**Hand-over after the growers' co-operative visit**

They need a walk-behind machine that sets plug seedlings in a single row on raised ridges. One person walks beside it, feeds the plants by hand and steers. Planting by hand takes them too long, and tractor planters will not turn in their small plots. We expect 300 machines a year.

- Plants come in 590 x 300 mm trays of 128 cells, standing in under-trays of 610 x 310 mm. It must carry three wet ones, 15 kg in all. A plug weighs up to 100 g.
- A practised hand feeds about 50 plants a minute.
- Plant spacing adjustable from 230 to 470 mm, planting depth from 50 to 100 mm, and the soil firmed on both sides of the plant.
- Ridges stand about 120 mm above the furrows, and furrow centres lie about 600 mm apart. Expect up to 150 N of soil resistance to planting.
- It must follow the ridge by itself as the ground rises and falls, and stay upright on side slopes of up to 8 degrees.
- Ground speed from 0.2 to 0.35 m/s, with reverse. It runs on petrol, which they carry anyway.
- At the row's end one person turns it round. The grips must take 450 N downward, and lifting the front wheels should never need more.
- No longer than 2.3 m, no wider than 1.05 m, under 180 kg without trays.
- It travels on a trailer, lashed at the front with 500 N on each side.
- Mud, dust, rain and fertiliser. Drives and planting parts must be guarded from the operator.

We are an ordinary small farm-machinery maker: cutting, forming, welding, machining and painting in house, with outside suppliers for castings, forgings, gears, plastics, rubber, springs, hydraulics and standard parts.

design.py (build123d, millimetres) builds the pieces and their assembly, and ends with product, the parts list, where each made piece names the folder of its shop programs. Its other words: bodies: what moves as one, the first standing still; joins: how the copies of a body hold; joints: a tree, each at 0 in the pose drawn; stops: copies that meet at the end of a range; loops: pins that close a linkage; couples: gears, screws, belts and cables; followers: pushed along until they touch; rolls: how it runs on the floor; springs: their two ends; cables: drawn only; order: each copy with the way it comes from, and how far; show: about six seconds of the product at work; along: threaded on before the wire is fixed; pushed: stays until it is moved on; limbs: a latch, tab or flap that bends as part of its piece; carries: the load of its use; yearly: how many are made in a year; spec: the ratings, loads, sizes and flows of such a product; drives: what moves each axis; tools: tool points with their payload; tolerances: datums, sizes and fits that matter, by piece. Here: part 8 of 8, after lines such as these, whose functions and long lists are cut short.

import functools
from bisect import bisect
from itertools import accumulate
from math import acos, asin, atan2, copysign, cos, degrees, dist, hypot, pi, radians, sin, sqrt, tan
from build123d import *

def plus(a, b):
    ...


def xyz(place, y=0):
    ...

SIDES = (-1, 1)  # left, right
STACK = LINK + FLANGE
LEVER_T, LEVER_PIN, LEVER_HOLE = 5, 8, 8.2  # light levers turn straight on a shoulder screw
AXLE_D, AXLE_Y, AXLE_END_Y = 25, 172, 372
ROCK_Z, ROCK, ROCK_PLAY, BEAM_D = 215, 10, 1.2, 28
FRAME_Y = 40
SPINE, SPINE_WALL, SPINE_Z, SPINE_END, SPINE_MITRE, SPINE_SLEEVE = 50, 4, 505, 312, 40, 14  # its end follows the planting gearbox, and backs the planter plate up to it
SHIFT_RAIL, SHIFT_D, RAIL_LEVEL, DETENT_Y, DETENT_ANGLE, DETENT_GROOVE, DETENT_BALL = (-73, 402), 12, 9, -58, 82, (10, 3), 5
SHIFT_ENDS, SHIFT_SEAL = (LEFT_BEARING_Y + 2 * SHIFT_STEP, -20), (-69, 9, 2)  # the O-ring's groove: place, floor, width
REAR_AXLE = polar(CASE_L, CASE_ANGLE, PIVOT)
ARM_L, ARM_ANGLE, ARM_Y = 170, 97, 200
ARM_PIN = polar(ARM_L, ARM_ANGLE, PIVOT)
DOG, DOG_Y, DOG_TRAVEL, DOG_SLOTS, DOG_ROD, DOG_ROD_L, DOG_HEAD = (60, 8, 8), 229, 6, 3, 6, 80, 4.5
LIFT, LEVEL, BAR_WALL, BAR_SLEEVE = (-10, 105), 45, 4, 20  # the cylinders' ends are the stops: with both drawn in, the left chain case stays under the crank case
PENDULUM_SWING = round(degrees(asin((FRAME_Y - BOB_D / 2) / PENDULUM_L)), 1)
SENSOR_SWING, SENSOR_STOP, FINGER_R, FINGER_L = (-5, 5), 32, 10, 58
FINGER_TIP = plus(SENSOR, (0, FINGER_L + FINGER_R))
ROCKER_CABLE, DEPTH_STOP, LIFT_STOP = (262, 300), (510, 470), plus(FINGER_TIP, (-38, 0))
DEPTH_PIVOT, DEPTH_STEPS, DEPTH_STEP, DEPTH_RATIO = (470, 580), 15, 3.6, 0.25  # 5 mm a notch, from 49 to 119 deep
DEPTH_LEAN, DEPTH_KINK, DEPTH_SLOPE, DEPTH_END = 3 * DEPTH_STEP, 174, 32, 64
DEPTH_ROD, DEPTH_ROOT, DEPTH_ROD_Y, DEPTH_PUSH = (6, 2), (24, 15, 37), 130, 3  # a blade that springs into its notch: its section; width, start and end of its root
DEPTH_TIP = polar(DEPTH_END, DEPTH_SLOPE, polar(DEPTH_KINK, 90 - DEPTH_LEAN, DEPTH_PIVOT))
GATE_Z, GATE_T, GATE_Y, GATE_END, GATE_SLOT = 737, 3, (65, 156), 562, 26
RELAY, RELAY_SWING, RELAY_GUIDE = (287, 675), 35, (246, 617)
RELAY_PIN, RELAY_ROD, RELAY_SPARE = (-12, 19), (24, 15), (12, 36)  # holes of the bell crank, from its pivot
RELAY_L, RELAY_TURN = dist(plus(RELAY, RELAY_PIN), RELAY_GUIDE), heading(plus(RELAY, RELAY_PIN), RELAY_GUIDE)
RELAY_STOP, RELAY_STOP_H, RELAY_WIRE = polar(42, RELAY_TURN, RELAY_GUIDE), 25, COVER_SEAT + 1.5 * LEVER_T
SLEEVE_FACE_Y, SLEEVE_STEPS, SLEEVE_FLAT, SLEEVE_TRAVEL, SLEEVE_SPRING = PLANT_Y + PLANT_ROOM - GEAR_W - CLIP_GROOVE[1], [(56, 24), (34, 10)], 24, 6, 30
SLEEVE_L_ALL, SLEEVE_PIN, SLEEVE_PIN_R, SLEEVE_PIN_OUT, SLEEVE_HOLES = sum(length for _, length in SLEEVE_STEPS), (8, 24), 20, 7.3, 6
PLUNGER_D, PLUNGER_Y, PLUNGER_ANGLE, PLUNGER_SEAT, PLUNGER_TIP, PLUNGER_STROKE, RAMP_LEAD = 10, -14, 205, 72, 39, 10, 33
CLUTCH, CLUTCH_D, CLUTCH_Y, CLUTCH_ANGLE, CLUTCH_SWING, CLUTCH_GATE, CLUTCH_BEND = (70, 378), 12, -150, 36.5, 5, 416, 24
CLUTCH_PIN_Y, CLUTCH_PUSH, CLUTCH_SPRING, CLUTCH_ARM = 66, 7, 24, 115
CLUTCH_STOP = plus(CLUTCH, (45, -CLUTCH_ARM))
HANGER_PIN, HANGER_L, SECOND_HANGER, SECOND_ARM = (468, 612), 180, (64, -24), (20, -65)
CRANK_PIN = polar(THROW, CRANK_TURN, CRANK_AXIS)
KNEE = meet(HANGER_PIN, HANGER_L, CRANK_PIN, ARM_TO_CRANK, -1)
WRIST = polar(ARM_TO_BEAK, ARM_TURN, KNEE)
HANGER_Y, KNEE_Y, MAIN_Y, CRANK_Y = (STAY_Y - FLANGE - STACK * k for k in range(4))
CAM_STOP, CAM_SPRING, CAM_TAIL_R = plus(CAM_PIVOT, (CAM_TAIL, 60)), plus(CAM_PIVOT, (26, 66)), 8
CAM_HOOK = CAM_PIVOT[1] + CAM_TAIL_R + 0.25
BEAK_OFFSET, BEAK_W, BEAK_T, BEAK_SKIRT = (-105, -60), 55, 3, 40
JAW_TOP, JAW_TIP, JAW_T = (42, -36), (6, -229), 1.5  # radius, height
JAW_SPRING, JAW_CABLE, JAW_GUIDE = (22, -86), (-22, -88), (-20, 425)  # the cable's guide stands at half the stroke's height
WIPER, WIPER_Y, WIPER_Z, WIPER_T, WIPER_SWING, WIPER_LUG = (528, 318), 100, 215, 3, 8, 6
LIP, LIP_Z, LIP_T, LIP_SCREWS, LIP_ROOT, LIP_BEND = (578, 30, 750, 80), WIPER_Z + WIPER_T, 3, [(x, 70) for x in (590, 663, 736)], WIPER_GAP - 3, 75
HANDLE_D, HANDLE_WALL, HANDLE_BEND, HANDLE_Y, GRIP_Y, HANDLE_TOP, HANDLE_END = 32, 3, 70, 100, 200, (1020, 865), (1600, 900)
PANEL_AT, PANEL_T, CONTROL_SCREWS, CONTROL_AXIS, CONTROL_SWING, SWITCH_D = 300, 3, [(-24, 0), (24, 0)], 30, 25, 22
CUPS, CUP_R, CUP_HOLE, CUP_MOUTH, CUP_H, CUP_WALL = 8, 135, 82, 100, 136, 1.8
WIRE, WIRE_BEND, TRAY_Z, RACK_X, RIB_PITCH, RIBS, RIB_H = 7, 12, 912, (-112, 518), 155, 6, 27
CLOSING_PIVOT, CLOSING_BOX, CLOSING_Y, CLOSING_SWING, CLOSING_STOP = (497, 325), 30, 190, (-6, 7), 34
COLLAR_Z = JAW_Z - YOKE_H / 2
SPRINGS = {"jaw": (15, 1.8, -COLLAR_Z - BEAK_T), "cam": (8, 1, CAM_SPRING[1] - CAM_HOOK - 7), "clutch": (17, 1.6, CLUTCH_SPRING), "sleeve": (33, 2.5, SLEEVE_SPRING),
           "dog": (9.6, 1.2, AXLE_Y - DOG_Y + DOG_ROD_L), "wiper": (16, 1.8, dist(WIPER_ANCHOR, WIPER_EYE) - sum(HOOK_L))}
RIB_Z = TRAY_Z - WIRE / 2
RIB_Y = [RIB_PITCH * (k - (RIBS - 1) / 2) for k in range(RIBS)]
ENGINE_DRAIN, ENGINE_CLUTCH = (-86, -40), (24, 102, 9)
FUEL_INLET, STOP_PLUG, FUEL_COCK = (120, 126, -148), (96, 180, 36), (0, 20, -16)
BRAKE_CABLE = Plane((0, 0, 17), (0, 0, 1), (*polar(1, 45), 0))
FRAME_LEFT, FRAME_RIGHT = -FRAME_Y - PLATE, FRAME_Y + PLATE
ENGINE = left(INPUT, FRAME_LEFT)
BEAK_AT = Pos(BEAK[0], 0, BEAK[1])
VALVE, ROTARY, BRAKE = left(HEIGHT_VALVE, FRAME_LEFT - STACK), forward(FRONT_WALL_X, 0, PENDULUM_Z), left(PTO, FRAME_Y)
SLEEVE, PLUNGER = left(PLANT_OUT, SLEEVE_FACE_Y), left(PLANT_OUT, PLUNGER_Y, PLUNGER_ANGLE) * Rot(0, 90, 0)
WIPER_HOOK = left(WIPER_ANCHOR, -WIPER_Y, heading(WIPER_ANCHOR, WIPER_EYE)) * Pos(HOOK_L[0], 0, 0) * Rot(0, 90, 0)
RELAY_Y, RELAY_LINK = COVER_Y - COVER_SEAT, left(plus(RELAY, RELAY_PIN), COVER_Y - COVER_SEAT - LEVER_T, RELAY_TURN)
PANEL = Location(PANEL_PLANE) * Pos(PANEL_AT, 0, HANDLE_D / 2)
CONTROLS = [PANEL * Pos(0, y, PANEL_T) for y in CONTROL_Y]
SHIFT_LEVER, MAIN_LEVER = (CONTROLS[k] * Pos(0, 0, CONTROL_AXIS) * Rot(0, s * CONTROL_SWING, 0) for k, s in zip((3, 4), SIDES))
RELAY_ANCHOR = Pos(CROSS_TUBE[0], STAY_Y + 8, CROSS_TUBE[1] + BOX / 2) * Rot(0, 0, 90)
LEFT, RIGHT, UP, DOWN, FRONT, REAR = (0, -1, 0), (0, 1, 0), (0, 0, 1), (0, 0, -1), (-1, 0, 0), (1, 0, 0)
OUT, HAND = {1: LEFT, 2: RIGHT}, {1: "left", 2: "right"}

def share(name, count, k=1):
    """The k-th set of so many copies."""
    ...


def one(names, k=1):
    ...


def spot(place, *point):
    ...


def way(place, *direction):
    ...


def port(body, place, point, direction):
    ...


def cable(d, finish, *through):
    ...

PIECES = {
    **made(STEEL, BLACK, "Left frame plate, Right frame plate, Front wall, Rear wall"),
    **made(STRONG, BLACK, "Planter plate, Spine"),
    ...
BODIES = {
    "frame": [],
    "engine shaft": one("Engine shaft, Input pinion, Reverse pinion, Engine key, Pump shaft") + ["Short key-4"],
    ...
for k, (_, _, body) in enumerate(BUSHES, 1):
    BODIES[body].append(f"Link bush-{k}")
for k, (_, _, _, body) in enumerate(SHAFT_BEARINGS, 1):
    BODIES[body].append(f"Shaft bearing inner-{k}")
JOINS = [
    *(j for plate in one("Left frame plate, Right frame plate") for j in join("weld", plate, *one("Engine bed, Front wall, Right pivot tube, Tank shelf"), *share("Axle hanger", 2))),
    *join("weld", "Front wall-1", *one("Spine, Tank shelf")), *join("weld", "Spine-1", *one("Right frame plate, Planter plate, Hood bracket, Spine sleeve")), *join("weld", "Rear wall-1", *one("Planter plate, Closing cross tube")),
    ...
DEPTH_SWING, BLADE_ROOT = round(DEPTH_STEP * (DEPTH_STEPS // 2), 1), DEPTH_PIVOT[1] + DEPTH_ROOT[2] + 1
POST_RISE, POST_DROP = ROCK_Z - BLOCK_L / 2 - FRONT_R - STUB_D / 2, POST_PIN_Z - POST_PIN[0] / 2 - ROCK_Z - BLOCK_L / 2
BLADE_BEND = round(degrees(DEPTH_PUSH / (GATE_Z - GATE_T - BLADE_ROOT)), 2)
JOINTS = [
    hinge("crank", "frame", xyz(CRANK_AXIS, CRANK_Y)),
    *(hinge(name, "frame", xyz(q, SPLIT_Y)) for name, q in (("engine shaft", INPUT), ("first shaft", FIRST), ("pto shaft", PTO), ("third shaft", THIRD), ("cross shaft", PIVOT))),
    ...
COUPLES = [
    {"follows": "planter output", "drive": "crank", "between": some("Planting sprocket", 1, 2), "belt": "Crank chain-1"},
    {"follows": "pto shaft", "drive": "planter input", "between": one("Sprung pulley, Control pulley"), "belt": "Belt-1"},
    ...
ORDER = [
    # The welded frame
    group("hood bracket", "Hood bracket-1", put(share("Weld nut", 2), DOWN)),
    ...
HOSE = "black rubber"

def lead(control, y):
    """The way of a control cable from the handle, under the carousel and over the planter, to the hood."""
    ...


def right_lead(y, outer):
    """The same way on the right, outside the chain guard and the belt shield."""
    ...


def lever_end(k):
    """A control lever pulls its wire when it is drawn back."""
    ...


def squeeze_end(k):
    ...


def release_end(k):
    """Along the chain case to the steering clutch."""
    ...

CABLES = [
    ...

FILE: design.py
    cable(5, HOSE, ["clutch lever", xyz(plus(CLUTCH, (7, -CLUTCH_ARM)), FRAME_RIGHT + 7), REAR], (xyz(CLUTCH_STOP, FRAME_RIGHT + 7), REAR), ((200, 55, 345), UP), ((205, 50, 410), (0.2, -0.5, 1)), ((240, -8, 424), (1, -0.5, -0.1)),
          port("frame", PLUNGER, (0, 0, PLUNGER_SEAT + 36), DOWN), port("plunger", PLUNGER, (0, 0, PLUNGER_SEAT + 15), DOWN)),
    cable(7, HOSE, port("shift lever", SHIFT_LEVER, (-9, 0, 21), FRONT), port("frame", CONTROLS[3], (-55, 0, CONTROL_AXIS + 17), FRONT), *right_lead(52, 132), ((210, 140, 590), (-1, 0, -1)), ((-10, 140, 470), (-1, 0, -0.4)),
          ((-84, 92, 438), (0, -1, -0.8)), (xyz(SHIFT_RAIL, FRAME_RIGHT), LEFT), ["shift rail", xyz(SHIFT_RAIL, SHIFT_ENDS[1]), LEFT]),

    cable(5, HOSE, ["depth lever", (DEPTH_STOP[0], GATE_Y[1] - GATE_T - 7, DEPTH_PIVOT[1] - 6), DOWN], (xyz(DEPTH_STOP, GATE_Y[1] - GATE_T - 7), DOWN), ((470, 142, 432), FRONT), ((362, 85, 430), (-0.5, -1, 0)),
          ((345, 0, 428), (-0.4, -1, 0)), ((245, -48, 474), (-1, -0.3, 0.4)), ((222, -68, 520), UP), ((242, -62, 548), REAR), ((ROCKER_CABLE[0], FRAME_Y - SPINE - 45, SPINE_Z - 10), DOWN),
          ["depth rocker", xyz(plus(ROCKER_CABLE, (0, 9)), FRAME_LEFT - 7), DOWN]),
    cable(6, "#d8c030 plastic", *lead(lever_end(0), -76), ((180, -76, 566), (-1, 0, -0.4)), ((-40, -100, 550), FRONT), ((-92, -96, 505), FRONT)),
    cable(6, "#1f9a5a plastic", *lead(lever_end(1), -69), ((150, -112, 540), (-0.7, -0.2, -1)), ((108, -118, 460), (-0.2, 0, -1)), ((92, -116, 380), (-0.2, 0, -1)), ((72, -92, 338), (-0.2, 1, -0.4)),
          ["depth rocker", xyz(LIFT_STOP, FRAME_LEFT - STACK - 7), REAR], ["sensor arm", xyz(plus(FINGER_TIP, (-FINGER_R, 0)), FRAME_LEFT - STACK - 7), REAR]),
    cable(4, "white plastic", port("main clutch lever", MAIN_LEVER, (-9, 0, 14), FRONT), port("frame", CONTROLS[4], (-55, 0, CONTROL_AXIS + 14), FRONT), *lead([], -73)[:5], ((535, -102, 706), (-1, -0.6, 0.1)),
          port("frame", RELAY_ANCHOR, (0, 0, 7), RIGHT), ["bell crank", xyz(plus(RELAY, RELAY_ROD), RELAY_Y + 2), (-1, 0, -0.1)]),
    cable(5, HOSE, port("relay link", RELAY_LINK, (RELAY_L + 14, 0, LEVER_T / 2), REAR), port("frame", RELAY_LINK, (dist(plus(RELAY, RELAY_PIN), RELAY_STOP), 0, LEVER_T / 2), REAR), ((170, -142, 522), (-1, 0, -0.1)),
          ((70, -134, 508), (-1, 0.2, -0.3)), ((-60, -64, 442), (-1, 0.2, -0.1)), ((-120, -57, 441), FRONT), port("frame", ENGINE, (ENGINE_CLUTCH[0] + 4, *ENGINE_CLUTCH[1:]), FRONT)),
    cable(5, HOSE, *lead(lever_end(2), -63), ((178, -70, 556), (-1, -0.4, -0.5)), ((90, -116, 520), (-1, 0, -0.4)), ((0, -70, 478), (-0.4, 1, -0.2)), ((-20, 10, 420), (-0.1, 0.4, -1)),
          port("frame", BRAKE * Location(BRAKE_CABLE), (0, 0, 46), DOWN)),
    cable(5, HOSE, *lead(squeeze_end(1), -82), ((200, -125, 565), (-0.4, -0.8, -1)), ((150, -163, 470), (-0.4, 0, -1)), ((78, -164, 290), (-0.2, 0, -1)), ["left case", (125, -172, 224), REAR], *release_end(1)),
    cable(5, HOSE, *squeeze_end(2), *right_lead(62, 143), ((230, 140, 600), (-0.7, 0, -1)), ((140, 165, 400), DOWN), *release_end(2)),
    *(cable(3, finish, *lead([port("frame", PANEL, (0, s * 5.6, PANEL_T - 36), DOWN)], y), ((180, y - 16, 574), (-1, 0, -0.4)), ((140, y - 28, 570), FRONT), ((-40, y - 28, 572), FRONT),
            port("frame", ENGINE, (*STOP_PLUG[:2], STOP_PLUG[2] - 3 * s), (0, -1, 0))) for s, y, finish in ((-1, -58, "red plastic"), (1, -54, "black plastic"))),
    *(cable(6, HOSE, ((476, y, RIB_Z), DOWN), ((476, y, 800), DOWN), ((454, y, 620), DOWN), ((485, y, 570), REAR), ((514, y, 615), UP), ((486, y, 800), UP), ((486, y, RIB_Z), UP)) for y in (RIB_Y[0], RIB_Y[-1])),  # straps for a spare tray
]

product = {
    "name": "Walk-behind vegetable seedling transplanter",
    "yearly": 300,
    "pieces": PIECES,
    "bodies": BODIES,
    "joins": JOINS,
    "joints": JOINTS,
    "couples": COUPLES,
    "loops": [{"between": between, "at": xyz(place, y), "axis": LEFT} for place, y, *between in (
        (CRANK_PIN, MAIN_Y, "main arm", "crank"), (plus(KNEE, SECOND_HANGER), KNEE_Y, "second hanger", "knee"), (plus(WRIST, SECOND_ARM), KNEE_Y, "parallel arm", "beak"),
        (ARM_PIN, -ARM_Y, "level barrel", "left case"), (ARM_PIN, ARM_Y, "lift link", "right case"))]
    + [{"between": ["relay link", "frame"], "type": "slot", "at": spot(RELAY_LINK, RELAY_L, 0, LEVER_T / 2), "axis": LEFT, "along": way(RELAY_LINK, *REAR)}],
    "followers": [
        {"joint": "cam lever", "between": one("Cam follower, Jaw cam"), "toward": -1},
        {"joint": "carousel", "between": one("Geneva wheel, Geneva pin, Geneva lock"), "pushed": True},
        {"joint": "height spool", "between": one("Spool, Sensor arm"), "toward": -1},
        {"joint": "sliding gear", "between": one("Sliding gear, Shift fork"), "pushed": True},
        {"joint": "detent ball", "between": one("Detent ball, Shift rail"), "toward": -1},
        *({"joint": f"{HAND[k]} dog", "between": one("Dog screw, Release lever", k), "toward": -1} for k in HAND),
        *({"joint": f"{HAND[k]} lip", "between": ["Wiper rubber-1", f"Jaw-{k}"], "toward": -1} for k in HAND),
        *({"joint": f"flap {k}", "between": [f"Flap-{k}", "Outlet plate-1"], "toward": 1} for k in range(1, CUPS + 1))],
    "stops": [
        *({"joint": joint, "at": end, "between": between} for joint, ends, *between in (
            ("pendulum", [-PENDULUM_SWING], "Bob-1", "Left frame plate-1"), ("pendulum", [PENDULUM_SWING], "Bob-1", "Right frame plate-1"), ("sensor arm", SENSOR_SWING, "Sensor arm-1", "Stop pin-1"),
            ("closing arm", CLOSING_SWING, "Closing eye-1", "Stop pin-2"), ("front axle", [-ROCK], "Axle beam-1", "Left frame plate-1"), ("front axle", [ROCK], "Axle beam-2", "Right frame plate-1"),
            ("wiper", (-WIPER_SWING, 0), "Wiper-1", "Closing cross tube-1"), *((f"{HAND[k]} post", [-POST_RISE], f"Stub axle-{k}", f"Axle block-{k + 1}") for k in HAND),
            *((f"{HAND[k]} post", [POST_DROP], f"Post pin-{k}", f"Axle block-{k + 1}") for k in HAND),
            ("clutch sleeve", [0], "Clutch sleeve-1", "Shaft circlip-2"), ("clutch sleeve", [SLEEVE_TRAVEL], "Clutch sleeve-1", "Clutch spacer-1")) for end in ends)],
    "springs": [{"copy": "Jaw spring-1", "from": ["beak", spot(BEAK_AT, *JAW_SPRING, -BEAK_T)], "to": ["left jaw", spot(BEAK_AT, *JAW_SPRING, COLLAR_Z)]},
                {"copy": "Cam spring-1", "from": ["frame", (CAM_SPRING[0], FRAME_RIGHT + 7, CAM_SPRING[1] - 7)], "to": ["cam lever", (CAM_SPRING[0], FRAME_RIGHT + 7, CAM_HOOK)]},
                {"copy": "Clutch spring-1", "from": ["frame", xyz(CLUTCH, -FRAME_Y)], "to": ["clutch lever", xyz(CLUTCH, CLUTCH_SPRING - FRAME_Y)]},
                {"copy": "Sleeve spring-1", "from": ["planter output", spot(SLEEVE, 0, 0, SLEEVE_L_ALL + SLEEVE_SPRING)], "to": ["clutch sleeve", spot(SLEEVE, 0, 0, SLEEVE_L_ALL)]},
                {"copy": "Wiper spring-1", "from": ["frame", spot(WIPER_HOOK, 0, 0, 0)], "to": ["wiper", spot(WIPER_HOOK, 0, 0, SPRINGS["wiper"][2])]},
                *({"copy": f"Dog spring-{k}", "from": [f"{HAND[k]} wheel", xyz(REAR_AXLE, s * AXLE_Y)], "to": [f"{HAND[k]} dog", xyz(REAR_AXLE, s * (DOG_Y - DOG_ROD_L))]} for k, s in zip(HAND, SIDES))],
    "limbs": [{"name": "depth blade", "of": "Depth rod-1", "box": [(DEPTH_PIVOT[0] - DEPTH_ROOT[0], DEPTH_ROD_Y - DEPTH_ROD[1], BLADE_ROOT), xyz(plus(DEPTH_TIP, (5, 5)), DEPTH_ROD_Y + DEPTH_ROD[1])],
               "at": (DEPTH_PIVOT[0] + DEPTH_ROOT[2] * tan(radians(DEPTH_LEAN)), DEPTH_ROD_Y, BLADE_ROOT), "axis": REAR, "range": (0, BLADE_BEND), "with": ["Depth grip-1"]},
              *({"name": f"{HAND[k]} lip", "of": "Wiper rubber-1", "box": [(LIP[0] - 1, min(s * LIP_ROOT, s), LIP_Z - 1), (LIP[2] + 1, max(s * LIP_ROOT, s), LIP_Z + LIP_T + 1)],
                 "at": (LIP[0], s * LIP_ROOT, LIP_Z + LIP_T / 2), "axis": (s, 0, 0), "range": (0, LIP_BEND)} for k, s in zip(HAND, SIDES))],
    "tolerances": {"together": [["Cheek", "Planter plate"]]},  # the dowel holes are reamed through both
    "cables": CABLES,
    "rolls": {"along": FRONT, "wheels": [[f"{HAND[k]} {wheel}", f"{tyre}-{k}"] for wheel, tyre in (("wheel", "Rear tyre"), ("front wheel", "Front tyre")) for k in HAND], "driven_by": "left wheel"},
    "drives": [  # the belt limits the crank's torque; the cylinders' "brake" is the oil that a centred valve shuts in
        {"joint": "crank", "by": one("Engine, Engine shaft"), "rated": 40, "peak": 55, "speed": 450},
        {"joint": "lift", "by": one("Lift barrel, Lift rod"), "rated": 4000, "peak": 5600, "speed": 50, "brake": True},
        {"joint": "level", "by": one("Level barrel, Level rod"), "rated": 2000, "peak": 2300, "speed": 17, "brake": True}],
    "tools": [{"on": "Jaw-1", "at": spot(BEAK_AT, 0, 0, JAW_TIP[1]), "payload_kg": 0.1}],
    "carries": [{"on": share("Rack rib", RIBS), "newtons": 150}],
    "order": ORDER,
    "show": [{"move": {"crank": 720}, "seconds": 2.6, "steady": True}, {"move": {"lift": LIFT[0]}, "seconds": 0.7}, {"move": {"lift": 0, "level": -15}, "seconds": 1}, {"move": {"level": 0}, "seconds": 1},
             {"move": {"crank": 1080}, "seconds": 1.3, "steady": True}],
    "spec": {"grams": 155000,
             "loads": [{"on": "Handle-1", "newtons": 450, "way": DOWN, "at": xyz(HANDLE_END)}]},  # lifts the front wheels at the row's end
}
